We need a gear motor for the setting axis on our woodworking machines: brushless, 24 V, 65 W, with the speed controller inside, because the cabinet has no room left. It turns a spindle through a mitre gear, both ways. At the output I want 8 Nm at 370 degrees a second, and 12 Nm for a moment when something sticks. The teeth push with 520 N across the shaft, and the spindle can shove our gear back toward the motor with 500 N. Strokes last up to a minute, with longer rests between. On the way down the load can drive the motor at the full 8 Nm, and the supply can't take current back. It gives 4 A, 6 A for moments. The machine holds a standing load itself.

The machine side is fixed. There's a 52 H7 bore, with four M6 threads on a 63 mm circle, 36 degrees either side of the vertical, top and bottom. The unit goes in from behind. Our wheel has 16 straight teeth, module 2.5, 20 degree pressure angle, and its axis crosses the motor's at right angles 45 mm in front of the mounting face. Behind that face you have 220 mm of length and 90 x 90 mm across, cable plugs not counted. Keep it under 3 kg. The harness ends in two M16 plugs to IEC 61076-2-106: 12-pole from above for power and signals (speed is 0 to 10 V), 8-pole from the right, seen from the rear, for set-up.

It lives in fine wood dust and nobody will ever grease it. We'll build 5,000 a year. We have turning, milling, grinding, gear cutting, presses and board assembly in house, and regular suppliers for castings, forgings, mouldings, extrusions, sintered parts, sheet metal, rubber, springs, heat treatment and plating.

The designer's answer:

**What the spindle asks for**

Output power is 8 Nm x 6.46 rad/s = 52 W. The middle of a 16-tooth, module 2.5 mitre tooth lies 16.1 mm off the axis, so 8 Nm gives 8 / 0.0161 = 497 N square to the tooth's length. With the separating force it comes to 513 N across the shaft, close to the brief's 520 N. The load cases are 8 Nm running, 12 Nm in a jam, 520 N across and 500 N rearward at the pinion, and 8 Nm driving backward for a minute.

**1. An in-line planetary gearbox**

A worm at about 50% efficiency would need 52 / 0.5 = 104 W from a 65 W motor. A plain spur train would put the whole torque on one mesh: 8 / 0.021 = 381 N at 21 mm radius. Three planets cut that to 8 x 0.84 / (3 x 0.021) = 107 N each. So motor, gearbox and pinion share one axis.

The M6 circle sets the gearbox diameter. The screw heads are 10 mm across on a 31.5 mm radius, so they start 26.5 mm from the axis. The gearbox is 52 mm and clears them by 0.5 mm. That leaves 4.5 mm outside the ring gear's teeth, too little to share with a separate case and its screws, so the ring gear is the case.

**2. Two stages, 50:1, in one ring**

One stage of 50:1 with a 12-tooth sun would need a ring of 588 teeth, 294 mm across at module 0.5. Two stages share a ring of 84 teeth:
- First: sun 12, planets 36, ratio 8.
- Second: sun 16, planets 34, ratio 6.25. 84 + 16 does not divide by three, so these planets sit at 0, 118.8 and 241.2 degrees, where the teeth fit.

The motor then runs at 61.6 x 50 = 3080 rpm. At 81% efficiency it must give 8 / (50 x 0.81) = 0.198 Nm.

Pin loads differ, and so do the planets. The first carry about 1.4 / (3 x 0.012) = 39 N each and are oil-soaked sintered steel on 5 mm dowels. The second carry 8 / (3 x 0.0125) = 213 N and are case-hardened 16MnCr5 on bronze bushes, at 213 / (6 x 10) = 3.6 MPa.

**3. A bearing close to the pinion**

The teeth act 52 mm beyond the gearbox face. Carried by the two 6001 bearings alone, 11 mm apart, the front one would see 520 x 65.4 / 11 = 3.1 kN, above its static rating of about 2.4 kN. A sealed needle bearing HK 2016 therefore sits in the mounting collar and runs on the pinion's hardened shank. It takes 520 x 59.9 / 28 = 1.1 kN, and the 6001 pair takes 0.6 kN.

The collar is steel, 73 x 23 mm, with a 51.96 mm spigot. The pinion cone's apex lies 45.0 mm ahead of its mounting face.

One M4 end screw clamps pinion, circlip, inner rings and inner spacer against the shaft's shoulder. The torque goes through a 4 x 4 x 16 key: at 12 Nm, 2000 N on 12 x 1.5 mm is 111 MPa.

**4. The motor**

The stator has twelve teeth, the rotor ten neodymium magnets, with an air gap of 0.5 mm. Fifty 0.5 mm laminations make a 25 mm stack. Each coil has 22 turns of 0.56 mm wire. Two coils in series, and two such pairs in parallel, make a phase.

I estimate 0.059 Nm/A. Less friction, that gives 0.21 Nm at 4 A against the 0.198 needed. Back-EMF at full speed is 0.059 x 322 = 19 V, which leaves 4.5 V in hand after the 0.5 V that the blocking diode takes.

Two 608 bearings carry the rotor. A wave spring behind the rear one loads both. A rotor knocked back stops after 1.2 mm on the flattened spring, while the sensor magnet stands 2.9 mm from the Hall board.

**5. A housing that clocks the motor**

A die-cast housing 97.5 mm long with 1 degree of draft would have 1.7 mm per side to turn away. An extruded one brings the eight-sided outline, the cover screws' cores and a groove along the bore in one die. The groove takes a tab on each lamination and a lug on the bearing plate that carries the Hall sensors, so the commutation angle needs no setting.

**6. Controller and braking heat**

The controller fills the rear of the housing. The power board lies over a thermal pad on the aluminium bearing plate, and the logic board stands 25 mm behind it on three pillars. Comparators cut the bridge at 6 A, which limits the motor's own push in a jam to about 13 Nm. The rotor's momentum adds a blow if the spindle stops dead, which is still to be calculated.

A driven-back motor returns 52 x 0.81 = 42 W. Two 15 ohm resistors in parallel, screwed to the bearing plate, draw 30² / 7.5 = 120 W at the 30 V where they switch in, so they run about a third of the time, at 21 W each of their rated 50 W. Joined straight to the supply, they would let braking lift its line from 24 to 30 V. A blocking diode behind the supply socket therefore passes current inward only. At 4 A it gives off 4 x 0.5 = 2 W, through the board into the thermal pad. One minute at 42 W is 2.5 kJ, about 4 K in 1 kg of motor.

**7. Leads**

- The 12-pole connector brings 24 V on two contacts per pole, 3 A each at the 6 A peak, which is their full rating.
- Phase and Hall leads pass a window open at the bearing plate's rim, so they are laid in with their plugs on. Silicone then holds them clear of the rotor.
- All plugs on the boards face the rear. The rear cover has no lead on it.

**8. Keeping dust out**

Each cover has an NBR gasket squeezed from 1 to 0.8 mm, with metal lands as the stop. The connectors have O-rings. The front flange's unused threads are blind. A dust ring turns 2.5 mm ahead of the collar.

**Making, at 5,000 a year**

- Extruded, then machined: housing, 6063-T6.
- Die-cast: rear cover, front flange and bearing plate in aluminium A380; gearbox flanges in zinc. The cored shapes repay their dies. Seats and faces are then turned, except on the rear cover.
- Stamped: laminations, thrust washers. Die-cut: gaskets, thermal pad.
- Pressed and sintered: rotor core, first planets.
- Turned: ring gear and output shaft in heat-treated 42CrMo4; collar and spacers in free-cutting steel; first carrier in C45.
- Turned, toothed and case-hardened: rotor shaft with the first sun, second sun, second planets, pinion, all 16MnCr5.
- Headed and ground: second planet pins. Moulded: slot insulators.
- Bought: bearings, magnets, bushes, dowels, keys, circlips, wave spring, connectors, resistors, blocking diode, screws.

**Assembly**

1. Bond the laminations, fit the insulators, wind the coils. Build the rotor.
2. Bond bearing plate and stator into the housing from the front. Add spring, rotor, gasket and front flange.
3. From the rear: seal the window, then fit pad, power board, pillars, connectors, the supply and phase plugs, the logic board, its own plugs and the cover.
4. Build the gearbox on its output flange: bearings, spacers, shim, circlip, shaft, ring gear, then both stages.
5. Screw the input flange to the motor, slide the gearbox on, and lock it with four radial screws.
6. Key, collar, pinion, end screw, labels.

For service, the rear cover opens the electronics and four radial screws free the gearbox. The bonded stator stays in its housing.

**Check against the brief**

- 65 W: 0.21 Nm x 322 rad/s = 68 W calculated at 4 A; to be tested.
- 8 Nm: 8.5 Nm calculated at 4 A, only 6% in hand; to be tested. 12 Nm peak: to be tested.
- Both ways, strokes of up to a minute: a direction input reverses the motor. Driving at 4 A leaves at most 96 - 52 = 44 W as heat, again about 4 K a minute; to be tested.
- 370 degrees a second: 3080 / 50 = 61.6 rpm, with an estimated 4.5 V in hand behind the blocking diode; to be tested under load.
- 520 N across: bearing loads are within ratings, but the needle bearing helps only once its 0.05 mm clearance and the collar pilot's 0.04 mm are taken up; to be tested. Before release, the front 6001's load up to that point must be worked out, also for the 513 x 1.5 = 770 N of a 12 Nm jam, and the fits closed up if it passes 2.4 kN.
- 500 N rearward: met. It ends on a circlip in the zinc flange, at 500 / (π x 29.4 x 1.4) = 4 MPa shear, where die-cast zinc bears some 200. A 6001 bearing, being small and light, takes thrust up to a quarter of its static rating, 0.6 kN.
- Driven back for a minute: to be tested. Driven back without rest, the motor heats up and its thermistor shuts it off, after an estimated twelve minutes; the machine's holding device must then stop the load, as called for below.
- Behind the face: met, 199.6 mm long and 81 x 81 mm over collar and connectors.
- Mass: met by estimate, 2.65 kg.
- Bore, M6 circle and 45 mm crossing: met nominally. Nothing in the unit adjusts the mesh, so the tolerances from mounting face to pinion, and up to 0.1 mm of bearing float, have yet to be summed against the teeth's 0.15 mm backlash.
- M16 connectors: met. The 0 to 10 V command comes in on the 12-pole one; to be tested.
- Supply of 4 A, 6 A for moments: to be tested. Nothing fed back: met. Braking lifts only the line behind the blocking diode, to 30 V and at 33 V into a clamp, and the diode holds off 60 V.
- Dust, and grease for life: to be tested. The gearbox's flange joints are 0.04 mm slip fits without a seal; a sealant for them must be settled first.

Weak spots: the M6 heads have no room for washers, and the motor blocks a straight key, so the fitter works in the 65.5 mm between motor and collar. The collar has 1.2 mm of wall outside its counterbores. The gearbox can be driven backward and there is no brake, so the machine must hold a standing load. A shut-off or power cut in mid-stroke would let a moving load fall: the need to stop it is missed. Before release, it must be worked out with the buyer how the machine's own holding device closes by itself on a fault signal or loss of power, and how soon, and it must be tested on a load coming down with 8 Nm at 370 degrees a second. The model doesn't have this self-closing device.

design.py (build123d, millimetres) builds the pieces and their assembly, and ends with product, the parts list, where each made piece names the folder of its shop programs. Its other words: bodies: what moves as one, the first standing still; joins: how the copies of a body hold; joints: a tree, each at 0 in the pose drawn; couples: gears, screws, belts and cables; cables: drawn only; order: each copy with the way it comes from, and how far; show: about six seconds of the product at work; stands: false if it is held, hung or bolted down; mounted: what a wall, door or bench holds; planet: wheels on a carrier; part_of: the larger machine; yearly: how many are made in a year; spec: the ratings, loads, sizes and flows of such a product; drives: what moves each axis; tools: tool points with their payload. Part 1 of 3:

FILE: design.py
"""Brushless gear motor, 24 V 65 W, with built-in speed controller, 50:1 planetary gearbox, mounting collar and bevel pinion.

Each piece is built about its own Z axis, which the assembly lays along X, from the rear cover to the pinion.
A section is a list of (radius, z) corners. A third number is the corner's chamfer on a turned section, and its radius on a cast one.
"""
import math

from build123d import *


# ---------------------------------------------------------------- shop standards
PITCH = {2.5: 0.45, 3: 0.5, 4: 0.7, 5: 0.8}  # metric coarse threads
CLEAR = {2.5: 2.7, 4: 4.5, 5: 5.5}  # clearance holes
DRILL_POINT = 118
EDGE, LEAD = 0.3, 0.5  # broken edge, lead-in chamfer
STOCK, CAST_R = 0.4, 0.5  # die castings: left for turning, radius of inside corners
DRAFT_OUT, DRAFT_IN, DRAFT_ZINC = 2, 5, 2
SLIP, PRESS = 0.04, 0.03  # on the diameter: off a spigot, onto a pressed piece where the faces are ground or reamed
RING_PRESS = 0.07  # where a face is turned: twice IT8
K5 = 0.006  # on a bearing journal
B608, B6001 = (8, 22, 7, 12.5), (12, 28, 8, 17.1)  # bore, outside, width, over the inner ring
NEEDLE = (20, 26, 16)  # needle sleeve HK 2016

# ---------------------------------------------------------------- motor, outside
MOTOR_W, TOP_FLAT, SIDE_FLAT, PROFILE_R = 65, 45, 23, 3
HOUSING_L, COVER_T = 97.5, 6
SEAM_H, SEAM_STEP = 2, 0.25  # a raised band runs round each cover, next to the housing
GASKET_T, GASKET_GAP = 1, 0.8  # free and clamped
GASKET_CUT, LAND_CUT, LAND_HOLE = 2.3, 1.5, 5.2  # the gasket passes inside each screw, and a land outside it stops the cover
CORNER_Y, CORNER_Z, CORNER_THREAD = 19.5, 26.5, 12  # cover screws, M4
NOOK_R, NOOK_DEPTH = 5.4, 3.2  # sunken corners for the screw heads
PLUG_Z, PLUG_HOLE, PLUG_FLAT = 14, 18.2, 8.1  # panel cut-out of an M16 connector, IEC 61076-2-106
PLUG_H, PLUG_THREAD_H, PLUG_NOSE_D, PLUG_BORE = 12, 7.5, 14.8, 12.3
NUT_D, NUT_H, NUT_DISH_D, NUT_DISH = 20.5, 2.5, 19, 0.5
MAIN_PINS = [(s * x, s * y) for x, y in ((-2.5, 4), (0, 3.5), (2.7, 3.4), (-3.3, 1.6), (2.2, 1.4), (4.4, 0.8)) for s in (1, -1)]
SERVICE_PIN_R, MAIN_PIN_D, SERVICE_PIN_D = 3.5, 1, 1.5
PLATE_LABEL, STRIP_LABEL, LABEL_T, LABEL_R = (59, 34.5), (42, 14), 0.1, 2
LABEL_END, GEAR_LABEL_Z = 1.5, 36  # from the housing's front end, from the ring gear's rear end

# ---------------------------------------------------------------- motor, inside
HOUSING_BORE, PLATE_SEAT, STATOR_D = 54.5, 56, 57
PLATE_Z, STACK_Z = 41.5, 61.5  # steps in the bore, from the housing's rear end
RELIEF_W, RELIEF_DEPTH = 1.5, 0.3
GROOVE_AT, GROOVE_W, GROOVE_R, GROOVE_PLAY, LUG_H = 210, 4, 30, 0.3, 4  # along the bore: it clocks the stator's tab and the bearing plate's lug
PAD_FLAT, PAD_W, PAD_L, PAD_R = 28.5, 33.5, 26, 5.5  # flats inside the wall, for the connector flanges
PLUG_FLANGE_D, PLUG_FLANGE_T, PLUG_TAIL = 22, 2, 12
SLOTS, POLES, SHEETS, SHEET_T = 12, 10, 50, 0.5
STATOR_BORE, TOOTH_W, SHOE, YOKE, SLOT_MOUTH, SLOT_R = 31, 4, 17, 24.2, 2, 0.4
LINER_T, LINER_H, CAP_T, CAP_IN, CAP_OUT, GUIDE_T, GUIDE_H = 0.9, 3, 1, 15.8, 26.5, 1.1, 3
COIL_GAP, LINER_PLAY = 1.2, 0.08  # room for the winding needle, and for the moulded skirts in the slots
ROTOR_D, MAGNET_T, MAGNET_ARC, CORE_BORE = 30, 2.5, 32, 10
CORE_RIB_W, CORE_RIB_H, CORE_RIM_D, CORE_RIM_T, CORE_GRIP = 0.8, 0.8, 27.5, 1.5, 20  # ribs space the magnets, and the rim stops them
ROTOR_KEY, ROTOR_KEY_Z, CORE_KEYWAY = (3, 16, 1.8), 16, 6.4  # DIN 6885 A: width, length, depth in the shaft; its middle on the core
SENSOR_T, SENSOR_FLAT, SHAFT_COLLAR_D, SHAFT_COLLAR_L, SUN_NECK_D, SUN_NECK_L = 3, 4.2, 13, 5.5, 4.8, 8  # pushed back, the rotor stops on its flattened spring before the sensor magnet reaches the latches
WALL, FLANGE_WALL, HUB_D = 2.5, 3, 28
REAR_LIP, FRONT_LIP = 2.5, 4  # spigots of the covers
MOTOR_PILOT, MOTOR_PILOT_H, SHAFT_HOLE, MOTOR_PCD = 22, 2, 17, 32
BOSS_D, BOSS_L, RIB_T, CORE_PIN_D = 7, 11.5, 2, 3.1
BOSS_THREAD, BOSS_DRILL = 8.1, 9.2  # blind, so that the unused holes do not open the motor
PLATE_RIM, PLATE_BOSS, PLATE_HUB, SPRING_GAP = 7, 7, 4.5, 1.5
WINDOW = (-40, 19, 15)  # angle, floor and width of the way for the phase and sensor leads; open at the rim, so that they are laid in with their plugs on
POST_D, POST_THREAD, POST_DRILL, BOARD_SCREW = 5.5, 5.5, 7.2, 2.5
BOARD_T, PAD_D, PAD_T, PAD_GAP, PAD_NEST = 1.6, 24, 1, 0.85, 0.4
HALL_D, HALL_HOLE, HALL_POST, HALL_SCREWS = 48, 23, 3, (19.5, (70, 250))
HALL_THREAD, HALL_DRILL = 5, 5.8  # short of the ballast resistor's seat behind the post
HALL_R, HALL_AT = 14, 141  # the middle latch: it switches 30 electrical degrees after a phase's voltage passes zero
# The logic board stands on the power board, on three pillars and a stacking header; both face the rear.
POWER_D, LOGIC_D, STACK_SCREWS = 53, 52, (22.5, (45, 135, 250))
PILLAR_L, PILLAR_AF, PILLAR_THREAD = 25, 5, 6
PIGTAIL_NOTCHES = ((0, 16, 14), (90, 16, 14))  # in the logic board, under each connector
BALLAST, BALLAST_HOLE, BALLAST_TAB = (10.4, 16.2, 3.2), 3.2, 3.2  # TO-220: width, length, thickness; its hole, and that from the end
BALLAST_AT, BALLAST_PITCH, BALLAST_REACH, BALLAST_SEAT, BALLAST_SCREW = (20.3, -5.8), 5.08, 15.5, 2.5, 3
BALLAST_ANGLES = (0, 95)  # two resistors share the braking heat, one each side of the first pillar
LEAD_HOLE, DRIVER_HOLE = 1.2, 6.4  # in the power board, for each ballast resistor's leads and its screw
DIODE, DIODE_AT = (7.9, 5.9, 2.3), (5, -5)  # SMC: length over its leads, width, height; beside the supply socket and over the thermal pad
STACKER_AT, STACKER_PITCH, STACKER_PIN, STACKER_H, STACKER_GRIP = (-21, 2.5), 2, 0.5, 4.5, 3.5
STACKER_WAYS = ["GND", "VOLTAGE", "ENABLE_C", "PWM_C", "ENABLE_B", "PWM_B", "ENABLE_A", "PWM_A", "BRAKE", "GND", "HEAT", "MIDDLE", "CURRENT", "GND"]
# JST series: pitch, length added, width, socket and mated height, pins off the middle
VH, ZH, VH_HOLE = (3.96, 0, 8.4, 11, 16.5, 0.55), (1.5, 3, 3.5, 4.5, 5.6, 0.45), 1.7
# Sockets on the boards, no two alike on one board: series, ways, middle on the board, angle
SOCKETS = {"Supply": (VH, 2, (14, -13.5), 0), "Phase": (VH, 3, (2.5, -19), 0),
           "Signal": (ZH, 8, (0, 10.5), 180), "Service": (ZH, 9, (10.5, 0), 90), "Hall": (ZH, 5, (-9.3, -11.5), 130)}
HALL_PADS, HALL_PAD_R, PHASE_LEADS, PHASE_LEAD_R = (-6.4, -4.6, -2.8, -1, 0.8), 16.8, (2.4, 4.2, 6), 21.5  # the leads, across the window
THIN_WIRE, SUPPLY_WIRE, PHASE_WIRE = 0.8, 1.3, 1.6  # 0.14, 0.5 and 0.75 mm2 in thin-wall insulation
THIN_BEND, THICK_BEND, COIL_WIRE = 2.6, 5.4, 0.6
# Coil to coil, by the radius at which the wire lies: the pairs, the two star points, and across to each phase's second pair.
COIL_LINKS = {23: [(k, k + 1) for k in range(0, SLOTS, 2)], 22: [(1, 2), (2, 4), (7, 8), (8, 10)], 21: [(0, 6)], 20: [(3, 9)], 19: [(5, 11)]}

# ---------------------------------------------------------------- gearbox, outside
GEAR_D, INPUT_RIM, RING_L, OUTPUT_L = 52, 2.5, 53, 10
RADIAL_Z, RADIAL_ANGLES, RADIAL_SINK, RADIAL_HOLE = 5.5, (45, 135, 225, 315), 8.6, 4.3  # countersink DIN 74 A m 4
COLLAR_D, COLLAR_L, SPIGOT_D, SPIGOT_L = 73, 23, 52, 6.5  # the spigot enters the machine's H7 bore
MOUNT_PCD, MOUNT_ANGLE, MOUNT_HOLE = 63, 36, 6.6
RING_D, RING_T, RING_GAP = 41, 3, 2.5  # bright dust ring
BEVEL_M, BEVEL_TEETH, BEVEL_FACE, BEVEL_D, BEVEL_HUB_D = 2.5, 16, 11, 42, 34  # straight mitre gear
BEVEL_APEX = 33  # from the back of the hub

# ---------------------------------------------------------------- gearbox, inside
MODULE, PRESSURE_ANGLE, SHIFT, BACKLASH, BEVEL_BACKLASH = 0.5, 20, 0.3, 0.03, 0.15
RING_TEETH, SUN1_TEETH, PLANET1_TEETH, SUN2_TEETH, PLANET2_TEETH = 84, 12, 36, 16, 34
RING_TIP_D = 40.9
PLANET1_ANGLES, PLANET2_ANGLES = (0, 120, 240), (0, 118.8, 241.2)  # where the teeth of sun and ring both fit
PLANET1_W, PLANET2_W, END_PLAY, WASHER_T = 8, 10, 0.2, 0.5
PIN1, PLANET1_PLAY, PIN_PRESS = (5, 12), 0.07, 0.02  # dowels, m6: 0.008 over their nominal size
BUSH_BORE, BUSH_D = 6, 9  # ISO 2795; the bore is H7 once the bush is pressed in over a sizing mandrel
PIN2 = (BUSH_BORE - SLIP, 16)  # ground under size for the bush's running clearance
CARRIER_D, CARRIER1_T, CARRIER2_T, SPLINE_D = 38, 5, 6.5, 8.4
FLANGE_SEAT, FLANGE_SEAT_L, FLANGE_CUP = 46, 10.5, 40.6
LUG_W, LUG_R, RADIAL_THREAD, RADIAL_DRILL = 8, 15.5, 6.2, 7.3
INPUT_WASHER_BORE, STAGE_WASHER = 12, (40, 9.6)
OUTPUT_PILOT, OUTPUT_PILOT_H, OUTPUT_PCD, OUTPUT_THREAD, OUTPUT_DRILL = 32, 3, 40, 9.5, 12
OUTPUT_LIP_D, OUTPUT_LIP, SPACER_L, SHOULDER_D = 24, 1.5, 3, 16
SPACER_PLAY, SPACER_STEP = 0.4, 0.6  # of the inner spacer's rim in the outer spacer, and behind its faces
SHIM_BORE, SHIM_T = 20, 0.3  # DIN 988; chosen from 0.1 to 0.7, so that the outer rings float less than 0.1
REAR_POCKET, FRONT_POCKET, POCKET_DEPTH = (18.8, 4.4, 11), (20.2, 5.6, 50), 8.5  # radius, width and arc
SHAFT_L, SHAFT_THREAD, SHAFT_DRILL = 25, 11, 14  # past the output face; end thread M4
OUTPUT_KEY, KEY_END, HUB_KEYWAY = (4, 16, 2.5), 2.5, 7.8  # DIN 6885 A: width, length, depth in the shaft
BORE_CLIP, SHAFT_CLIP = (29.4, 1.3, 1.2), (11.5, 1.6, 1)  # DIN 472 and DIN 471: groove diameter and width, thickness
COLLAR_GRIP, COLLAR_SINK_D, COLLAR_LIP_D, COLLAR_LIP = 12, 9.5, 22, 1.5
RING_SEAT, RING_SEAT_L, PINION_RECESS, END_WASHER = 25, 4, 16.5, (16, 3)

# ---------------------------------------------------------------- stations along the axis
AXIS_Z = COLLAR_D / 2
X_HOUSING = COVER_T + GASKET_GAP
X_FLANGE = X_HOUSING + HOUSING_L + GASKET_GAP
X_FACE = X_FLANGE + COVER_T
X_PLUG, X_PLATE, X_STACK = X_HOUSING + PLUG_Z, X_HOUSING + PLATE_Z, X_HOUSING + STACK_Z
STACK_L = SHEETS * SHEET_T
X_POWER, X_HALL = X_PLATE - PLATE_BOSS - PAD_GAP, X_PLATE + WALL + HALL_POST
X_LOGIC = X_POWER - BOARD_T - PILLAR_L
X_ROTOR = X_PLATE - PLATE_BOSS + WALL + SPRING_GAP
X_FRONT_BEARING = X_FACE - WALL - B608[2]
X_CORE = X_STACK - CORE_RIM_T
X_SENSOR = X_CORE - SHAFT_COLLAR_L - SENSOR_T
X_RING = X_FACE + INPUT_RIM
X_PLANET1 = X_RING + FLANGE_SEAT_L + WASHER_T + END_PLAY
X_CARRIER1 = X_PLANET1 + PLANET1_W + END_PLAY
X_STAGE_WASHER = X_CARRIER1 + CARRIER1_T + END_PLAY
X_PLANET2 = X_STAGE_WASHER + WASHER_T + END_PLAY
X_CARRIER2 = X_PLANET2 + PLANET2_W + END_PLAY
X_OUTPUT = X_RING + RING_L
X_COLLAR = X_OUTPUT + OUTPUT_L
X_SHAFT_CLIP = X_COLLAR + OUTPUT_PILOT_H - OUTPUT_LIP
X_OUTPUT_BEARING = X_SHAFT_CLIP - 2 * B6001[2] - SPACER_L
X_SHIM = X_OUTPUT_BEARING - SHIM_T
X_PINION = X_SHAFT_CLIP + SHAFT_CLIP[2]
X_CLIP_GROOVE = X_SHAFT_CLIP - (SHAFT_CLIP[1] - SHAFT_CLIP[2]) / 2  # wide both ways: the clip always enters, and passes the end screw's clamp on to the inner rings
X_SHAFT_END = X_COLLAR + SHAFT_L
X_KEY = X_SHAFT_END - KEY_END - OUTPUT_KEY[1] / 2
X_END_WASHER = X_SHAFT_END + LEAD
X_DUST_RING = X_COLLAR + COLLAR_L + SPIGOT_L + RING_GAP
X_APEX = X_DUST_RING + RING_T + BEVEL_APEX
ORBIT1, ORBIT2 = MODULE * (SUN1_TEETH + PLANET1_TEETH) / 2, MODULE * (SUN2_TEETH + PLANET2_TEETH) / 2
RATIO1, RATIO2 = 1 + RING_TEETH / SUN1_TEETH, 1 + RING_TEETH / SUN2_TEETH
UP = (Align.CENTER, Align.CENTER, Align.MIN)
DOWN = (Align.CENTER, Align.CENTER, Align.MAX)


# ---------------------------------------------------------------- sketches that several pieces use
def polar(radius, angle):
    return radius * math.cos(math.radians(angle)), radius * math.sin(math.radians(angle))


def rotated(point, angle):
    c, s = polar(1, angle)
    return (point[0] * c - point[1] * s, point[0] * s + point[1] * c, *point[2:])


def on_circle(radius, angles):
    return [polar(radius, angle) for angle in angles]


def lean(depth, draft=DRAFT_IN):
    return depth * math.tan(math.radians(draft))


def chamfered(corners):
    """The corners of a turned section, with each chamfer as its two ends."""
    points = []
    for k, corner in enumerate(corners):
        if len(corner) == 2:
            points.append(corner)
            continue
        for near in (corners[k - 1], corners[(k + 1) % len(corners)]):
            share = corner[2] / math.dist(corner[:2], near[:2])
            points.append(tuple(a + (b - a) * share for a, b in zip(corner[:2], near[:2])))
    return points


def turned(corners):
    with BuildSketch(Plane.XZ) as sketch:
        Polygon(*chamfered(corners), align=None)
    return sketch.sketch


def rounded(corners, plane=Plane.XY):
    """A polygon whose corners with a third number are rounded to that radius."""
    with BuildSketch() as sketch:
        Polygon(*[corner[:2] for corner in corners], align=None)
        for corner in corners:
            if len(corner) == 3:
                fillet(sketch.vertices().sort_by_distance((*corner[:2], 0))[0], corner[2])
    face = sketch.face()
    return plane * (face if face.normal_at().Z > 0 else -face)


def inside_corners(part):
    """The sharp hollow edges of a casting."""
    faces = {}
    for face in part.faces():
        for edge in face.edges():
            faces.setdefault(edge, []).append(face.normal_at(edge @ 0.5))
    return [edge for edge, (a, *b) in faces.items() if b and a.get_angle(b[0]) > 35 and part.is_inside(edge @ 0.5 + (a - b[0]) * 0.03)]


def arc_slot(radius, width, arc, middle):
    with BuildSketch() as sketch:
        SlotArc(CenterArc((0, 0), radius, middle - arc / 2, arc, mode=Mode.PRIVATE), width)
    return sketch.sketch


def notch(angle, floor, width):
    """A way for leads, from its floor outward."""
    with BuildSketch() as sketch:
        with Locations(Rot(0, 0, angle) * Pos(floor, 0)):
            RectangleRounded(width, width, 1, align=(Align.MIN, Align.CENTER))
    return sketch.sketch


def groove(play=0):
    """The keyway in the housing's bore or, less its play, what runs in it."""
    with BuildSketch() as sketch:
        with Locations(Rot(0, 0, GROOVE_AT) * Pos(GROOVE_R - play, 0)):
            RectangleRounded(GROOVE_R - YOKE - 1, GROOVE_W - play, CAST_R, align=(Align.MAX, Align.CENTER))
    return sketch.sketch


def keyseat(key, shaft, z):
    """The room of a parallel key in a shaft of this diameter, on +X."""
    width, length, depth = key
    with BuildPart() as seat:
        with BuildSketch(Plane.YZ.offset(shaft / 2 - depth)):
            with Locations((0, z)):
                SlotOverall(length, width, rotation=90)
        extrude(amount=width)
    return seat.part


def sleeve(outside, bore, length, edge=EDGE):
    return [(bore / 2, 0, edge), (outside / 2, 0, edge), (outside / 2, length, edge), (bore / 2, length, edge)]


def tapped_hole(size, thread, drilled):
    """The room of a blind tapped hole, from its chamfered mouth at the origin downward."""
    core = (size - PITCH[size]) / 2
    tip = core / math.tan(math.radians(DRILL_POINT / 2))
    with BuildPart() as hole:
        revolve(turned([(0, EDGE), (size / 2 + 2 * EDGE, EDGE), (size / 2, -EDGE), (size / 2, -thread), (core, -thread), (core, -drilled), (0, -drilled - tip)]), Axis.Z)
    return hole.part


def radial(radius, z, angle):
    """A place on a cylinder, with its Z axis pointing outward."""
    return Rot(0, 0, angle) * Pos(radius, 0, z) * Rot(0, 90, 0)


def flank(teeth, module, shift, backlash, radius):
    """Half the angle that an involute tooth takes up at this radius."""
    pressure = math.radians(PRESSURE_ANGLE)
    at_radius = math.acos(min(1, module * teeth / 2 * math.cos(pressure) / radius))
    thickness = module * (math.pi / 2 + 2 * shift * math.tan(pressure)) - backlash
    return math.degrees(thickness / (module * teeth) + math.tan(pressure) - pressure - math.tan(at_radius) + at_radius)


def tip_d(teeth, shift):
    return MODULE * (teeth + 2 + 2 * shift)


def root_d(teeth, shift):
    return MODULE * (teeth - 2.5 + 2 * shift)


def gear(teeth, shift, backlash, root, tip):
    """The outline of a spur gear between two diameters, with round roots and a tooth on +X."""
    low = root / 2 + 0.3 * MODULE
    start = max(low, MODULE * teeth / 2 * math.cos(math.radians(PRESSURE_ANGLE)))
    side = [(r, flank(teeth, MODULE, shift, backlash, r)) for r in (start, 0.6 * start + 0.2 * tip, tip / 2)]
    foot, land, step = side[0][1], side[2][1], 360 / teeth
    with BuildSketch() as sketch:
        with BuildLine():
            for middle in (k * step for k in range(teeth)):
                for way in (-1, 1):
                    ThreePointArc(*[polar(r, middle + way * half) for r, half in side])
                    if start > low:
                        Line(polar(low, middle + way * foot), polar(start, middle + way * foot))
                ThreePointArc(*on_circle(tip / 2, (middle - land, middle, middle + land)))
                ThreePointArc(polar(low, middle + foot), polar(root / 2, middle + step / 2), polar(low, middle + step - foot))
        make_face()
    face = sketch.face()
    return face if face.normal_at().Z > 0 else -face


def spur(teeth, shift, backlash=BACKLASH):
    return gear(teeth, shift, backlash, root_d(teeth, shift), tip_d(teeth, shift))


# ---------------------------------------------------------------- motor housing and covers
PROFILE = [(sx * x, sy * y, PROFILE_R) for sx, sy in ((1, 1), (-1, 1), (-1, -1), (1, -1))
           for x, y in ((MOTOR_W / 2, SIDE_FLAT / 2), (TOP_FLAT / 2, MOTOR_W / 2))[::sx * sy]]
CORNERS = [(sx * CORNER_Y, sy * CORNER_Z) for sx, sy in ((1, 1), (-1, 1), (-1, -1), (1, -1))]
SLOPE = math.degrees(math.atan2(MOTOR_W - TOP_FLAT, MOTOR_W - SIDE_FLAT))  # of the normal of the sloping sides
PLUG_ANGLES = (90, 180)
HOUSING_BORE_SECTION = [(0, HOUSING_L), (STATOR_D / 2 + LEAD, HOUSING_L), (STATOR_D / 2, HOUSING_L - LEAD), (STATOR_D / 2, STACK_Z),
                        (PLATE_SEAT / 2, STACK_Z, 0.15), (PLATE_SEAT / 2, PLATE_Z), (0, PLATE_Z)]


def extruded_bore():
    with BuildSketch() as sketch:
        Circle(HOUSING_BORE / 2)
        add(groove())
    return sketch.face()


def make_housing():
    with BuildPart() as housing:
        extrude(rounded(PROFILE), HOUSING_L)
        with BuildSketch():
            add(extruded_bore())
            with Locations(CORNERS):
                Circle((4 - PITCH[4]) / 2)
        extrude(amount=HOUSING_L, mode=Mode.SUBTRACT)
        revolve(turned(HOUSING_BORE_SECTION), Axis.Z, mode=Mode.SUBTRACT)
        with Locations((0, 0, STACK_Z)):
            Cylinder(STATOR_D / 2 + RELIEF_DEPTH, RELIEF_W, align=UP, mode=Mode.SUBTRACT)
        for z in (0, HOUSING_L - CORNER_THREAD):
            with Locations([(x, y, z) for x, y in CORNERS]):
                Cylinder(4 / 2, CORNER_THREAD, align=UP, mode=Mode.SUBTRACT)
        for angle in PLUG_ANGLES:
            with BuildSketch():
                with Locations(Rot(0, 0, angle) * Pos(PAD_FLAT / 2, 0)):
                    RectangleRounded(PAD_FLAT, PAD_W, PAD_R)
            extrude(amount=PAD_L, mode=Mode.SUBTRACT)
            with BuildSketch(Plane(origin=(0, 0, PLUG_Z), x_dir=(0, 0, 1), z_dir=(*polar(1, angle), 0))):
                Circle(PLUG_HOLE / 2)
                with Locations((PLUG_FLAT, 0)):
                    Rectangle(PLUG_HOLE, PLUG_HOLE, align=(Align.MIN, Align.CENTER), mode=Mode.SUBTRACT)
            extrude(amount=MOTOR_W, mode=Mode.SUBTRACT)
    return housing.part


def nook(corner, radius=NOOK_R):
    """The corner round a cover screw, open to the flat and to the slope."""
    reach = 3 * NOOK_R
    inner = [polar(radius, angle) for angle in (180, 225 + SLOPE / 2, 270 + SLOPE)]
    outer = [(inner[2][0] + polar(reach, SLOPE)[0], inner[2][1] + polar(reach, SLOPE)[1]), (reach, reach), (-radius, reach)]
    place = lambda p: (math.copysign(1, corner[0]) * (CORNER_Y + p[0]), math.copysign(1, corner[1]) * (CORNER_Z + p[1]))
    with BuildSketch() as sketch:
        with BuildLine():
            ThreePointArc(*map(place, inner))
            Polyline(*map(place, (inner[2], *outer, inner[0])))
        make_face()
    face = sketch.face()
    return face if face.normal_at().Z > 0 else -face


def cover_plate(height):
    """What both covers share: the drafted plate on its gasket face, its band, the sunken corners and the cored screw holes."""
    floor = COVER_T - NOOK_DEPTH
    with BuildPart() as plate:
        extrude(rounded(PROFILE), SEAM_H, taper=DRAFT_OUT)
        extrude(plate.faces().sort_by(Axis.Z)[-1], SEAM_STEP / lean(1, 30), taper=30)
        top = plate.faces().sort_by(Axis.Z)[-1]
        extrude(top, height - top.center().Z, taper=DRAFT_OUT)
        if height == COVER_T:
            fillet(plate.edges().group_by(Axis.Z)[-1], LEAD)
        for corner in CORNERS:
            extrude(Pos(0, 0, floor) * nook(corner), NOOK_DEPTH + 1, taper=-DRAFT_IN, mode=Mode.SUBTRACT)
        with Locations(CORNERS):
            Cone(CLEAR[4] / 2, CLEAR[4] / 2 + lean(floor), floor, align=UP, mode=Mode.SUBTRACT)
    return plate.part


def lands(height=GASKET_GAP):
    """The screws clamp the cover on these, metal to metal, and the gasket is squeezed by a fifth."""
    with BuildPart() as part:
        with BuildSketch():
            for corner in CORNERS:
                add(nook(corner, LAND_CUT))
            add(offset(rounded(PROFILE), -EDGE, mode=Mode.PRIVATE), mode=Mode.INTERSECT)
            with Locations(CORNERS):
                Circle(LAND_HOLE / 2, mode=Mode.SUBTRACT)
        extrude(amount=-height, taper=2 * DRAFT_IN)
    return part.part


def post(height, diameter=POST_D):
    """A drafted post that hangs from the origin; the diameter is that of its free end."""
    with BuildPart() as part:
        Cone(diameter / 2, diameter / 2 + lean(height, 2 * DRAFT_OUT), height, align=DOWN)
    return part.part


REAR_LIP_R = HOUSING_BORE / 2 - 0.1
REAR_FLOOR = COVER_T - WALL


def make_rear_cover():
    room = REAR_LIP_R - WALL
    with BuildPart() as cover:
        add(cover_plate(COVER_T))
        revolve(turned([(0, 0), (REAR_LIP_R, 0), (REAR_LIP_R - lean(REAR_LIP), -REAR_LIP, LEAD), (0, -REAR_LIP)]), Axis.Z)
        revolve(rounded([(0, -REAR_LIP), (room + lean(REAR_LIP), -REAR_LIP), (room - lean(REAR_FLOOR), REAR_FLOOR, 1), (0, REAR_FLOOR)], Plane.XZ), Axis.Z, mode=Mode.SUBTRACT)
        fillet(inside_corners(cover.part), CAST_R)
        add(lands())
    return cover.part


FRONT_SEAT = COVER_T - WALL
FRONT_FLOOR = COVER_T - FLANGE_WALL
MOTOR_HOLES = on_circle(MOTOR_PCD / 2, range(0, 360, 45))
# What the lathe leaves of the front flange: bearing seat, spigot, lands, face and pilot.
FRONT_FLANGE_SECTION = [(SHAFT_HOLE / 2, FRONT_SEAT), (B608[1] / 2, FRONT_SEAT), (B608[1] / 2, -FRONT_LIP, LEAD), (B608[1] / 2 + 1, -FRONT_LIP),
                        (B608[1] / 2 + 1, -BOSS_L), (STATOR_D / 2 - WALL, -BOSS_L), (STATOR_D / 2 - WALL, -FRONT_LIP), ((STATOR_D - SLIP) / 2, -FRONT_LIP, LEAD),
                        ((STATOR_D - SLIP) / 2, -GASKET_GAP), (MOTOR_W, -GASKET_GAP), (MOTOR_W, COVER_T),
                        ((MOTOR_PILOT - SLIP) / 2, COVER_T), ((MOTOR_PILOT - SLIP) / 2, COVER_T + MOTOR_PILOT_H, LEAD), (SHAFT_HOLE / 2, COVER_T + MOTOR_PILOT_H)]


def front_flange_casting():
    top, seat, depth = COVER_T + MOTOR_PILOT_H, FRONT_SEAT - STOCK, FRONT_LIP + FRONT_FLOOR
    lip, room, bore = STATOR_D / 2 + STOCK, STATOR_D / 2 - WALL, B608[1] / 2 - STOCK
    with BuildPart() as flange:
        add(cover_plate(COVER_T + STOCK))
        revolve(turned([(0, -FRONT_LIP), (lip - lean(FRONT_LIP, 3), -FRONT_LIP), (lip, 0), (MOTOR_PILOT / 2 + 2 * STOCK, COVER_T),
                        (MOTOR_PILOT / 2 + STOCK, top), (0, top)]), Axis.Z)
        revolve(rounded([(HUB_D / 2, -FRONT_LIP), (room, -FRONT_LIP), (room - lean(depth), FRONT_FLOOR, 1), (HUB_D / 2 + lean(depth), FRONT_FLOOR)], Plane.XZ), Axis.Z, mode=Mode.SUBTRACT)
        with Locations([(x, y, FRONT_FLOOR) for x, y in MOTOR_HOLES]):
            add(post(BOSS_L - FLANGE_WALL, BOSS_D))
        with BuildSketch(Plane.XY.offset(FRONT_FLOOR)):
            with PolarLocations((MOTOR_PCD / 2 + room + WALL / 2) / 2, 4, start_angle=45):
                Rectangle(room + WALL / 2 - MOTOR_PCD / 2, RIB_T + 2 * lean(FRONT_FLOOR))
        extrude(amount=-FRONT_FLOOR, taper=DRAFT_IN)
        with Locations([(x, y, COVER_T + STOCK) for x, y in MOTOR_HOLES]):
            Cone(CORE_PIN_D / 2 - lean(BOSS_THREAD, 3.5), CORE_PIN_D / 2, BOSS_THREAD, align=DOWN, mode=Mode.SUBTRACT)
        revolve(turned([(0, -FRONT_LIP), (bore + lean(depth, 2), -FRONT_LIP), (bore - lean(depth, 2), seat), (SHAFT_HOLE / 2 - 1.5 * STOCK, seat),
                        (SHAFT_HOLE / 2 - 1.5 * STOCK + lean(top - seat, 4), top), (0, top)]), Axis.Z, mode=Mode.SUBTRACT)
        fillet(inside_corners(flange.part), CAST_R)
        add(lands(GASKET_GAP + STOCK / 2))
    return flange.part


def make_front_flange():
    with BuildPart() as flange:
        add(front_flange_casting())
        revolve(turned(FRONT_FLANGE_SECTION), Axis.Z, mode=Mode.INTERSECT)
        with Locations([(x, y, COVER_T) for x, y in MOTOR_HOLES]):
            add(tapped_hole(4, BOSS_THREAD, BOSS_DRILL), mode=Mode.SUBTRACT)
    return flange.part


def make_gasket():
    with BuildPart() as gasket:
        extrude(offset(rounded(PROFILE), -EDGE, mode=Mode.PRIVATE), GASKET_T)  # it spreads flush when squeezed
        with BuildSketch():
            Circle(STATOR_D / 2 + LEAD + 0.2)
            for corner in CORNERS:
                add(nook(corner, GASKET_CUT))
        extrude(amount=GASKET_T, mode=Mode.SUBTRACT)
    return gasket.part


# ---------------------------------------------------------------- rear bearing plate
PLATE_FLOOR = WALL - PLATE_BOSS
PLATE_R = (PLATE_SEAT - SLIP) / 2  # it slips in and is bonded, so that nothing squeezes the bearing's seat
SLIDING_SEAT = B608[1] + SLIP / 2  # the sprung bearing slides in it
PLATE_SECTION = [(0, -PLATE_BOSS - 1), (GROOVE_R + 1, -PLATE_BOSS - 1), (GROOVE_R + 1, -LEAD), (PLATE_R - EDGE, -LEAD), (PLATE_R - EDGE, 0), (PLATE_R, EDGE),
                 (PLATE_R, PLATE_RIM, EDGE), (SLIDING_SEAT / 2 + LEAD, PLATE_RIM), (SLIDING_SEAT / 2 + LEAD, PLATE_HUB), (SLIDING_SEAT / 2, PLATE_HUB - LEAD),
                 (SLIDING_SEAT / 2, PLATE_FLOOR), (0, PLATE_FLOOR)]
STACK_HOLES, BALLAST_HOLES = on_circle(*STACK_SCREWS), [rotated(BALLAST_AT, angle) for angle in BALLAST_ANGLES]
STACK_POSTS, BALLAST_POSTS = ([(-x, y) for x, y in holes] for holes in (STACK_HOLES, BALLAST_HOLES))  # the boards face the other way


def bearing_plate_casting():
    rim, bore, boss = PLATE_SEAT / 2 + STOCK, B608[1] / 2 - STOCK, HUB_D / 2
    with BuildPart() as plate:
        revolve(rounded([(0, -PLATE_BOSS), (PAD_D / 2 + 0.4, -PLATE_BOSS), (PAD_D / 2 + 0.6, -PLATE_BOSS - PAD_NEST), (boss, -PLATE_BOSS - PAD_NEST, 0.5),
                         (boss + lean(PLATE_BOSS), 0), (rim + 0.1, 0), (rim + 0.1 - lean(PLATE_RIM, DRAFT_OUT), PLATE_RIM),
                         (PLATE_SEAT / 2 - WALL + lean(PLATE_RIM - WALL), PLATE_RIM), (PLATE_SEAT / 2 - WALL, WALL, 0.8), (boss + lean(PLATE_HUB - WALL), WALL, 0.8), (boss, PLATE_HUB),
                         (bore + 0.2, PLATE_HUB), (bore - 0.35, PLATE_FLOOR + STOCK), (SHAFT_HOLE / 2 - 1, PLATE_FLOOR + STOCK), (SHAFT_HOLE / 2 - 2, PLATE_FLOOR - STOCK), (0, PLATE_FLOOR - STOCK)], Plane.XZ), Axis.Z)
        with Locations(STACK_POSTS):
            add(post(PLATE_BOSS + PAD_GAP))
        with BuildSketch():  # the ballast resistors' seats run into the hub
            with Locations([Pos(x, y) * Rot(0, 0, -angle) * Pos(-BALLAST[0] / 2, -BALLAST_TAB) for (x, y), angle in zip(BALLAST_POSTS, BALLAST_ANGLES)]):
                RectangleRounded(2 * BALLAST[0], BALLAST[1], 2, align=(Align.MIN, Align.MIN))
            Circle(PAD_D / 2, mode=Mode.SUBTRACT)
        extrude(amount=-BALLAST_SEAT, taper=DRAFT_IN)
        with Locations([Pos(x, y, WALL) * Rot(180, 0, 0) for x, y in on_circle(*HALL_SCREWS)]):
            add(post(HALL_POST))
        fillet(inside_corners(plate.part), CAST_R)
        extrude(groove(GROOVE_PLAY), -LUG_H, taper=DRAFT_OUT)
        extrude(notch(*WINDOW), PLATE_RIM + 1, taper=-DRAFT_IN, mode=Mode.SUBTRACT)
    return plate.part


def make_bearing_plate():
    with BuildPart() as plate:
        add(bearing_plate_casting())
        revolve(turned([*PLATE_SECTION[:-1], (SHAFT_HOLE / 2 - 2, PLATE_FLOOR), (SHAFT_HOLE / 2 - 2, PLATE_FLOOR - STOCK), (0, PLATE_FLOOR - STOCK)]), Axis.Z, mode=Mode.INTERSECT)
        with Locations([Pos(x, y, -PLATE_BOSS - PAD_GAP) * Rot(180, 0, 0) for x, y in STACK_POSTS]):
            add(tapped_hole(BOARD_SCREW, POST_THREAD, POST_DRILL), mode=Mode.SUBTRACT)
        with Locations([Pos(x, y, -BALLAST_SEAT) * Rot(180, 0, 0) for x, y in BALLAST_POSTS]):
            add(tapped_hole(BALLAST_SCREW, BALLAST_SEAT + WALL, BALLAST_SEAT + WALL + 1), mode=Mode.SUBTRACT)
        with Locations([(x, y, WALL + HALL_POST) for x, y in on_circle(*HALL_SCREWS)]):
            add(tapped_hole(BOARD_SCREW, HALL_THREAD, HALL_DRILL), mode=Mode.SUBTRACT)
    return plate.part


# ---------------------------------------------------------------- stator and rotor
HALF_SLOT = 180 / SLOTS


def slot(inset=0):
    """The corners of the winding slot beside the tooth on +X, moved in by a wall."""
    shoe, side, yoke = SHOE + inset, TOOTH_W / 2 + inset, YOKE - inset
    c, s = polar(1, HALF_SLOT)
    mouth = SLOT_MOUTH / 2 - min(inset, LINER_PLAY)
    half = [(STATOR_BORE / 2 - 1, -mouth), rotated((shoe, (shoe * s - mouth) / c), -HALF_SLOT)]
    half += [rotated((u, side, SLOT_R), -HALF_SLOT) for u in (shoe, yoke)]
    return [rotated(p, HALF_SLOT) for p in (*half, (yoke / c, 0), *[(p[0], -p[1], *p[2:]) for p in half[::-1]])]


def lamination_blank():
    with BuildSketch() as sketch:
        Circle((STATOR_D - SLIP) / 2)
        add(groove(GROOVE_PLAY))
    return sketch.face()


def make_lamination():
    with BuildPart() as sheet:
        with BuildSketch():
            add(lamination_blank())
            Circle(STATOR_BORE / 2, mode=Mode.SUBTRACT)
            with PolarLocations(0, SLOTS):
                add(rounded(slot()), mode=Mode.SUBTRACT)
        extrude(amount=SHEET_T)
    return sheet.part


def make_insulator():
    with BuildPart() as cap:
        Cylinder(CAP_OUT, CAP_T, align=UP)
        with BuildSketch():  # skirts line the slots and keep the wire off the iron
            with PolarLocations(0, SLOTS):
                add(rounded(slot(LINER_PLAY)))
        extrude(amount=-LINER_H)
        with BuildSketch(Plane.XY.offset(CAP_T)):  # guides for the end turns
            Circle(YOKE + 0.1 + GUIDE_T)
            Circle(YOKE + 0.1, mode=Mode.SUBTRACT)
            with PolarLocations(SHOE + LINER_T - 0.1 - GUIDE_T / 2, SLOTS):
                Rectangle(GUIDE_T, TOOTH_W + LINER_T)
        extrude(amount=GUIDE_H)
        with BuildSketch():
            Circle(CAP_IN)
            with PolarLocations(0, SLOTS):
                add(rounded([corner[:2] for corner in slot(LINER_T)]))
        extrude(amount=LINER_H, both=True, mode=Mode.SUBTRACT)
    return cap.part


def coil_build(radius):
    return lean(radius, HALF_SLOT) - COIL_GAP / 2 - TOOTH_W / 2 - LINER_T


def make_coil():
    """22 turns round one tooth and both insulators; two coils in series and two such pairs in parallel make a phase."""
    width, length = TOOTH_W + 2 * LINER_T, STACK_L + 2 * CAP_T
    with BuildPart() as coil:
        for u in (SHOE + LINER_T, YOKE - LINER_T):
            build = coil_build(u)
            with BuildSketch(Plane.YZ.offset(u)):
                RectangleRounded(width + 2 * build, length + 2 * build, build + 0.5)
        loft()
        Box(STATOR_D, width, length, mode=Mode.SUBTRACT)
    return coil.part


SUN1_Z, SUN1_END = X_PLANET1 - END_PLAY - X_ROTOR, X_CARRIER1 - 4 * END_PLAY - X_ROTOR
JOURNAL = (B608[0] + K5) / 2
SLIP_R, CORE_R = (CORE_BORE - SLIP) / 2, (CORE_BORE + PRESS) / 2
COLLAR_Z, CORE_Z, GRIP_Z = X_SENSOR + SENSOR_T - X_ROTOR, X_CORE - X_ROTOR, X_STACK + CORE_GRIP - X_ROTOR
ROTOR_KEYSEAT_Z = X_STACK + ROTOR_KEY_Z - X_ROTOR
ROTOR_SHAFT_SECTION = [(0, 0), (JOURNAL, 0, LEAD), (JOURNAL, B608[2]), (SLIP_R, B608[2], EDGE), (SLIP_R, COLLAR_Z),
                       (SHAFT_COLLAR_D / 2, COLLAR_Z, EDGE), (SHAFT_COLLAR_D / 2, CORE_Z, EDGE), (CORE_R, CORE_Z), (CORE_R, GRIP_Z), (SLIP_R, GRIP_Z + LEAD),
                       (SLIP_R, X_FRONT_BEARING - X_ROTOR, EDGE), (JOURNAL, X_FRONT_BEARING - X_ROTOR), (JOURNAL, SUN1_Z - SUN_NECK_L - 3, EDGE),
                       (SUN_NECK_D / 2, SUN1_Z - SUN_NECK_L), (SUN_NECK_D / 2, SUN1_Z - 1.5), (tip_d(SUN1_TEETH, SHIFT) / 2, SUN1_Z + 0.7),
                       (tip_d(SUN1_TEETH, SHIFT) / 2, SUN1_END, EDGE), (0, SUN1_END)]


def make_rotor_shaft():
    """The first sun is cut on the shaft; the neck behind it lets the hob run out. The core meets its key before it grips."""
    with BuildPart() as shaft:
        revolve(turned(ROTOR_SHAFT_SECTION), Axis.Z)
        with BuildSketch(Plane.XY.offset(SUN1_Z - 2)):
            Circle(B608[0] / 2)
            add(gear(SUN1_TEETH, SHIFT, BACKLASH, root_d(SUN1_TEETH, SHIFT), tip_d(SUN1_TEETH, SHIFT) + 0.04), mode=Mode.SUBTRACT)
        extrude(amount=SUN1_END - SUN1_Z + 2, mode=Mode.SUBTRACT)
        add(keyseat(ROTOR_KEY, CORE_BORE, ROTOR_KEYSEAT_Z), mode=Mode.SUBTRACT)
        with Locations((SENSOR_FLAT, 0)):  # in line with the key, so that the sensor magnet's poles lie over the rotor's
            Box(CORE_BORE, CORE_BORE, COLLAR_Z, align=(Align.MIN, Align.CENTER, Align.MIN), mode=Mode.SUBTRACT)
    return shaft.part


CORE_D = ROTOR_D - 2 * MAGNET_T - SLIP


def core_outline():
    """A pole lies on +X, between two ribs."""
    with BuildSketch() as sketch:
        Circle(CORE_D / 2)
        with PolarLocations(CORE_D / 2, POLES, start_angle=180 / POLES):
            RectangleRounded(2 * CORE_RIB_H, CORE_RIB_W, EDGE)
    return sketch.face()


def core_bore(bore=CORE_BORE):
    with BuildSketch() as sketch:
        Circle(bore / 2)
        RectangleRounded(CORE_KEYWAY, ROTOR_KEY[0], 0.15, align=(Align.MIN, Align.CENTER))
    return sketch.face()


def make_rotor_core():
    with BuildPart() as core:
        Cylinder(CORE_RIM_D / 2, CORE_RIM_T, align=DOWN)
        extrude(core_outline(), STACK_L)
        extrude(core_bore(), STACK_L, both=True, mode=Mode.SUBTRACT)
        with Locations((0, 0, -CORE_RIM_T)):
            Cone(CORE_BORE / 2 + LEAD, CORE_BORE / 2, LEAD, align=UP, mode=Mode.SUBTRACT)
    return core.part


def make_magnet():
    with BuildPart() as magnet:
        revolve(turned(sleeve(ROTOR_D, ROTOR_D - 2 * MAGNET_T, STACK_L)), Axis.Z, MAGNET_ARC)
    return magnet.part


def make_sensor_magnet():
    with BuildPart() as magnet:
        revolve(turned(sleeve(ROTOR_D, CORE_BORE, SENSOR_T, LEAD)), Axis.Z)
        with Locations((SENSOR_FLAT + SLIP, 0)):  # the bore's flat lies under a north pole
            Box(MAGNET_T, CORE_BORE, SENSOR_T, align=(Align.MIN, Align.CENTER, Align.MIN))
    return magnet.part


def make_wave_spring(thickness=0.3, width=2.4, waves=3, preload=0.2):
    swing = (SPRING_GAP + 2 * preload - thickness) / 2
    rims = [Edge.make_spline([Vector(*polar(r, a), swing * (1 + polar(1, waves * a)[0]) - preload) for a in range(0, 360, 15)], periodic=True)
            for r in (B608[1] / 2 - LEAD, B608[1] / 2 - LEAD - width)]
    with BuildPart() as spring:
        add(Solid.extrude(Face.make_surface_from_curves(*rims), (0, 0, thickness)))
    return spring.part


# ---------------------------------------------------------------- boards and their sockets
def socket_pins(name):
    (pitch, *_, aside), ways, (x, y), angle = SOCKETS[name]
    return [(x + u, y + v) for u, v in (rotated((pitch * (k - (ways - 1) / 2), aside), angle) for k in range(ways))]


def board(diameter, screws, notches, holes=()):
    """holes: (diameter, places) pairs."""
    with BuildPart() as part:
        with BuildSketch():
            Circle(diameter / 2)
            for way in notches:
                add(notch(*way), mode=Mode.SUBTRACT)
            for size, places in ((CLEAR[BOARD_SCREW], screws), *holes):
                with Locations(places):
                    Circle(size / 2, mode=Mode.SUBTRACT)
        extrude(amount=BOARD_T)
    return part.part


REAR_WINDOW = (180 - WINDOW[0], *WINDOW[1:])
BALLAST_LEADS = [(side * BALLAST_PITCH / 2, BALLAST_REACH) for side in (-1, 1)]
BALLAST_PINS = [[rotated((BALLAST_AT[0] + x, BALLAST_AT[1] + y), angle) for x, y in BALLAST_LEADS] for angle in BALLAST_ANGLES]


def make_power_board():
    return board(POWER_D, STACK_HOLES, [REAR_WINDOW], [(VH_HOLE, socket_pins("Supply") + socket_pins("Phase")), *[(LEAD_HOLE, pins) for pins in BALLAST_PINS], (DRIVER_HOLE, BALLAST_HOLES)])


def make_logic_board():
    return board(LOGIC_D, STACK_HOLES, [REAR_WINDOW, *PIGTAIL_NOTCHES])


def make_hall_board():
    return board(HALL_D, on_circle(*HALL_SCREWS), [WINDOW], [(HALL_HOLE, [(0, 0)])])


def make_pillar():
    with BuildPart() as pillar:
        with BuildSketch():
            RegularPolygon(PILLAR_AF / 2, 6, major_radius=False)
        extrude(amount=PILLAR_L)
        revolve(turned([*shank(BOARD_SCREW, PILLAR_THREAD), (BOARD_SCREW / 2, 0), (0, 0)]), Axis.Z)
        with Locations((0, 0, PILLAR_L)):
            add(tapped_hole(BOARD_SCREW, PILLAR_THREAD, PILLAR_THREAD + 1), mode=Mode.SUBTRACT)
    return pillar.part


STACKER_ROWS = len(STACKER_WAYS) // 2
STACKER_BODY = (2 * STACKER_PITCH, STACKER_ROWS * STACKER_PITCH)


def make_stacker_socket():
    with BuildPart() as socket:
        Box(*STACKER_BODY, STACKER_H, align=UP)
        with BuildSketch(Plane.XY.offset(STACKER_H)):
            with GridLocations(STACKER_PITCH, STACKER_PITCH, 2, STACKER_ROWS):
                Rectangle(STACKER_PIN, STACKER_PIN)
        extrude(amount=-STACKER_GRIP - LEAD, mode=Mode.SUBTRACT)
        chamfer([edge for wire in socket.faces().sort_by(Axis.Z)[-1].inner_wires() for edge in wire.edges()], LEAD)
    return socket.part


def make_stacker_header():
    """It hangs from the logic board; a second strip keeps its long pins in line."""
    with BuildPart() as header:
        with Locations((0, 0, PILLAR_L), (0, 0, STACKER_H + 2 * STACKER_PITCH)):
            Box(*STACKER_BODY, STACKER_PITCH, align=DOWN)
        with BuildSketch(Plane.XY.offset(PILLAR_L)):
            with GridLocations(STACKER_PITCH, STACKER_PITCH, 2, STACKER_ROWS):
                Rectangle(STACKER_PIN, STACKER_PIN)
        extrude(amount=STACKER_H - STACKER_GRIP - PILLAR_L)
    return header.part


def make_ballast(lead=(0.8, 0.6)):
    """It lies on its ceramic base, and its leads are bent up through the power board."""
    width, length, thickness = BALLAST
    with BuildPart() as resistor:
        with Locations((0, -BALLAST_TAB)):
            Box(width, length, thickness, align=(Align.CENTER, Align.MIN, Align.MIN))
        Cylinder(BALLAST_HOLE / 2, thickness, align=UP, mode=Mode.SUBTRACT)
        with Locations([(x, y, thickness / 2) for x, y in BALLAST_LEADS]):
            Box(lead[0], BALLAST_TAB, lead[1], align=(Align.CENTER, Align.MAX, Align.MIN))
            Box(*lead, PLATE_BOSS + PAD_GAP - BALLAST_SEAT + BOARD_T, align=UP)
    return resistor.part


def make_blocking_diode():
    """It keeps the braking voltage off the host's supply."""
    with BuildPart() as diode:
        Box(*DIODE, align=UP)
    return diode.part


def make_thermal_pad():
    with BuildPart() as pad:
        Cylinder(PAD_D / 2, PAD_T, align=UP)
    return pad.part


def make_lead_seal():
    """Poured round the leads; it holds them off the window's edges and away from the rotor."""
    with BuildPart() as seal:
        extrude(notch(*WINDOW), WALL, taper=-DRAFT_IN)
        Cylinder(PLATE_R, WALL, align=UP, mode=Mode.INTERSECT)
        for wire, radius, leads in ((PHASE_WIRE, PHASE_LEAD_R, PHASE_LEADS), (THIN_WIRE, HALL_PAD_R + 2 * THIN_BEND, HALL_PADS)):
            with Locations([rotated((radius, across), WINDOW[0]) for across in leads]):
                Cylinder(wire / 2, WALL, align=UP, mode=Mode.SUBTRACT)
    return seal.part


def make_plug(name):
    """The crimp housing on a lead, keyed by a rib."""
    (pitch, added, width, _, mated, _), ways = SOCKETS[name][:2]
    length = pitch * (ways - 1) + (added or pitch)
    with BuildPart() as plug:
        with Locations((0, 0, 1)):
            Box(length - 1, width - 1.4, mated - 1, align=UP)
        with Locations((0, width / 2 - 0.5, 1)):
            Box(pitch, 1, mated - 1, align=UP)
    return plug.part


def make_socket(name):
    (pitch, added, width, height, *_), ways = SOCKETS[name][:2]
    with BuildPart() as socket:
        Box(pitch * (ways - 1) + (added or pitch), width, height, align=UP)
        add(make_plug(name), mode=Mode.SUBTRACT)
    return socket.part


# ---------------------------------------------------------------- connectors and labels
PLUG_WALL = MOTOR_W / 2 - PAD_FLAT
SERVICE_PINS = [(0, 0), *on_circle(SERVICE_PIN_R, range(-45, 226, 45))]
INSERT_FACE, INSERT_L, PIN_H, PLUG_KEY_R = 4, 13, 11, 1.3


def make_connector_shell():
    """M16 x 0.75 coupling thread on an M18 x 0.75 barrel; z = 0 is the outside of the housing."""
    back = -PLUG_WALL - PLUG_FLANGE_T
    crests = [corner for k in range(5) for corner in ((8, NUT_H + 1 + 0.75 * k), (8, NUT_H + 1.1 + 0.75 * k), (7.6, NUT_H + 1.4 + 0.75 * k))]
    with BuildPart() as shell:
        revolve(turned([(PLUG_BORE / 2, back), (PLUG_FLANGE_D / 2, back, EDGE), (PLUG_FLANGE_D / 2, -PLUG_WALL), (10.3, -PLUG_WALL), (10.3, -PLUG_WALL - 0.8),
                        (9, -PLUG_WALL - 0.8), (9, NUT_H + LEAD, EDGE), (8, NUT_H + LEAD), *crests, (8, PLUG_THREAD_H - EDGE), (PLUG_NOSE_D / 2, PLUG_THREAD_H),
                        (PLUG_NOSE_D / 2, PLUG_H, EDGE), (PLUG_BORE / 2, PLUG_H, EDGE)]), Axis.Z)
        with Locations((PLUG_FLAT - 0.1, 0, -PLUG_WALL)):  # the flat stops it turning
            Box(2, 18, PLUG_WALL + NUT_H + LEAD, align=(Align.MIN, Align.CENTER, Align.MIN), mode=Mode.SUBTRACT)
        with Locations((0, PLUG_KEY_R / 4 - PLUG_BORE / 2, PIN_H)):  # key for the cable socket
            Cylinder(PLUG_KEY_R, PLUG_H - PIN_H, align=UP)
    return shell.part

def make_connector_insert(pins, pin_d):
    with BuildPart() as insert:
        with BuildSketch(Plane.XY.offset(INSERT_FACE)):
            Circle(PLUG_BORE / 2)
            with Locations(pins):
                Circle(pin_d / 2, mode=Mode.SUBTRACT)
        extrude(amount=-INSERT_L)
        with BuildSketch(Plane.XY.offset(INSERT_FACE)):  # shroud round the pins
            Circle(PLUG_BORE / 2)
            Circle(PLUG_BORE / 2 - LEAD, mode=Mode.SUBTRACT)
        extrude(amount=PIN_H - INSERT_FACE)
    return insert.part


def make_contact(pin_d):
    with BuildPart() as pin:
        revolve(turned([(0, -PLUG_TAIL), (pin_d / 2, -PLUG_TAIL), (pin_d / 2, PIN_H, EDGE), (0, PIN_H)]), Axis.Z)
    return pin.part


def make_ring_nut():
    with BuildPart() as nut:
        revolve(turned(sleeve(NUT_D, 18, NUT_H, 0.2)), Axis.Z)
        with Locations((0, 0, NUT_H)):
            Cylinder(NUT_DISH_D / 2, NUT_DISH, align=DOWN, mode=Mode.SUBTRACT)
            Box(NUT_D + 1, 1.2, 0.8, align=DOWN, mode=Mode.SUBTRACT)
    return nut.part


def make_o_ring():
    with BuildPart() as ring:
        Torus(9.5, 0.5)
    return ring.part


def make_label(size):
    with BuildPart() as label:
        with BuildSketch():
            RectangleRounded(*size, LABEL_R)
        extrude(amount=LABEL_T)
    return label.part


def make_gearbox_label():
    chord = 2 * polar(GEAR_D / 2, math.degrees(STRIP_LABEL[0] / GEAR_D))[1]
    with BuildPart() as label:
        Cylinder(GEAR_D / 2 + LABEL_T, STRIP_LABEL[1] + 1)
        Cylinder(GEAR_D / 2, STRIP_LABEL[1] + 1, mode=Mode.SUBTRACT)
        with BuildSketch(Plane.YZ):
            RectangleRounded(chord, STRIP_LABEL[1], 1)
        extrude(amount=GEAR_D, mode=Mode.INTERSECT)
    return label.part


# ---------------------------------------------------------------- gearbox case
SEAT_R = (FLANGE_SEAT - SLIP) / 2
INPUT_L = INPUT_RIM + FLANGE_SEAT_L
INPUT_HOLES = MOTOR_HOLES[::2]
INPUT_SECTION = [(MOTOR_PILOT / 2, 0, LEAD), (GEAR_D / 2, 0, EDGE), (GEAR_D / 2, INPUT_RIM), (SEAT_R, INPUT_RIM), (SEAT_R, INPUT_L, LEAD), (MOTOR_PILOT / 2, INPUT_L)]


def input_flange_casting():
    top, depth = INPUT_L + STOCK, INPUT_L + STOCK - FLANGE_WALL
    with BuildPart() as flange:
        revolve(rounded([(MOTOR_PILOT / 2 - STOCK - 0.1, -STOCK), (GEAR_D / 2 + STOCK, -STOCK), (GEAR_D / 2 + STOCK - 0.1, INPUT_RIM + STOCK), (SEAT_R + STOCK + 0.2, INPUT_RIM + STOCK, 0.5),
                         (SEAT_R + STOCK - 0.1, top), (FLANGE_CUP / 2 + lean(depth, DRAFT_ZINC), top), (FLANGE_CUP / 2, FLANGE_WALL, 0.5), (MOTOR_PILOT / 2 - STOCK + 0.15, FLANGE_WALL)], Plane.XZ), Axis.Z)
        with BuildSketch(Plane.XY.offset(FLANGE_WALL)):  # lugs for the radial screws
            with PolarLocations((LUG_R + SEAT_R - 1) / 2, 4, start_angle=RADIAL_ANGLES[0]):
                RectangleRounded(SEAT_R - 1 - LUG_R, LUG_W + lean(depth, DRAFT_ZINC), 1)
        extrude(amount=depth, taper=DRAFT_ZINC)
        with Locations([(x, y, -STOCK) for x, y in INPUT_HOLES]):
            Cone(CLEAR[4] / 2, CLEAR[4] / 2 + lean(FLANGE_WALL + STOCK, 3.5), FLANGE_WALL + STOCK, align=UP, mode=Mode.SUBTRACT)
        fillet(inside_corners(flange.part), CAST_R)
    return flange.part


def make_input_flange():
    with BuildPart() as flange:
        add(input_flange_casting())
        revolve(turned(INPUT_SECTION), Axis.Z, mode=Mode.INTERSECT)
        with Locations([radial(SEAT_R, INPUT_RIM + RADIAL_Z, angle) for angle in RADIAL_ANGLES]):
            add(tapped_hole(4, SEAT_R - LUG_R + 0.2, SEAT_R - LUG_R + 1), mode=Mode.SUBTRACT)
    return flange.part


RING_SEAT_DEPTH = FLANGE_SEAT_L + WASHER_T + END_PLAY
RING_ROOT_D = tip_d(RING_TEETH, -SHIFT) + MODULE / 2
RING_SECTION = [(FLANGE_SEAT / 2, 0, LEAD), (GEAR_D / 2, 0, EDGE), (GEAR_D / 2, RING_L, EDGE), (FLANGE_SEAT / 2, RING_L, LEAD), (FLANGE_SEAT / 2, RING_L - RING_SEAT_DEPTH),
                (RING_TIP_D / 2, RING_L - RING_SEAT_DEPTH, EDGE), (RING_TIP_D / 2, RING_SEAT_DEPTH, EDGE), (FLANGE_SEAT / 2, RING_SEAT_DEPTH)]
RADIAL_HOLES = [(z, angle) for z in (RADIAL_Z, RING_L - RADIAL_Z) for angle in RADIAL_ANGLES]


def ring_teeth():
    return gear(RING_TEETH, -SHIFT, -BACKLASH, RING_TIP_D - 0.4, RING_ROOT_D)


def make_ring_gear():
    with BuildPart() as ring:
        revolve(turned(RING_SECTION), Axis.Z)
        extrude(ring_teeth(), RING_L, mode=Mode.SUBTRACT)
        with Locations([radial(GEAR_D / 2, z, angle) for z, angle in RADIAL_HOLES]):
            CounterSinkHole(RADIAL_HOLE / 2, RADIAL_SINK / 2, (GEAR_D - FLANGE_SEAT) / 2 + 1, 90)
    return ring.part


OUTPUT_TOP = OUTPUT_L + OUTPUT_PILOT_H
OUTPUT_HOLES = on_circle(OUTPUT_PCD / 2, range(0, 360, 90))
BORE_CLIP_Z = X_SHIM - BORE_CLIP[1] - X_OUTPUT
OUTPUT_SECTION = [(B6001[1] / 2, -FLANGE_SEAT_L, EDGE), (SEAT_R, -FLANGE_SEAT_L, LEAD), (SEAT_R, 0), (GEAR_D / 2, 0), (GEAR_D / 2, OUTPUT_L, LEAD),
                  ((OUTPUT_PILOT - SLIP) / 2, OUTPUT_L), ((OUTPUT_PILOT - SLIP) / 2, OUTPUT_TOP, LEAD), (OUTPUT_LIP_D / 2, OUTPUT_TOP), (OUTPUT_LIP_D / 2, OUTPUT_TOP - OUTPUT_LIP),
                  (B6001[1] / 2, OUTPUT_TOP - OUTPUT_LIP)]
OUTPUT_PARTING = OUTPUT_L + STOCK
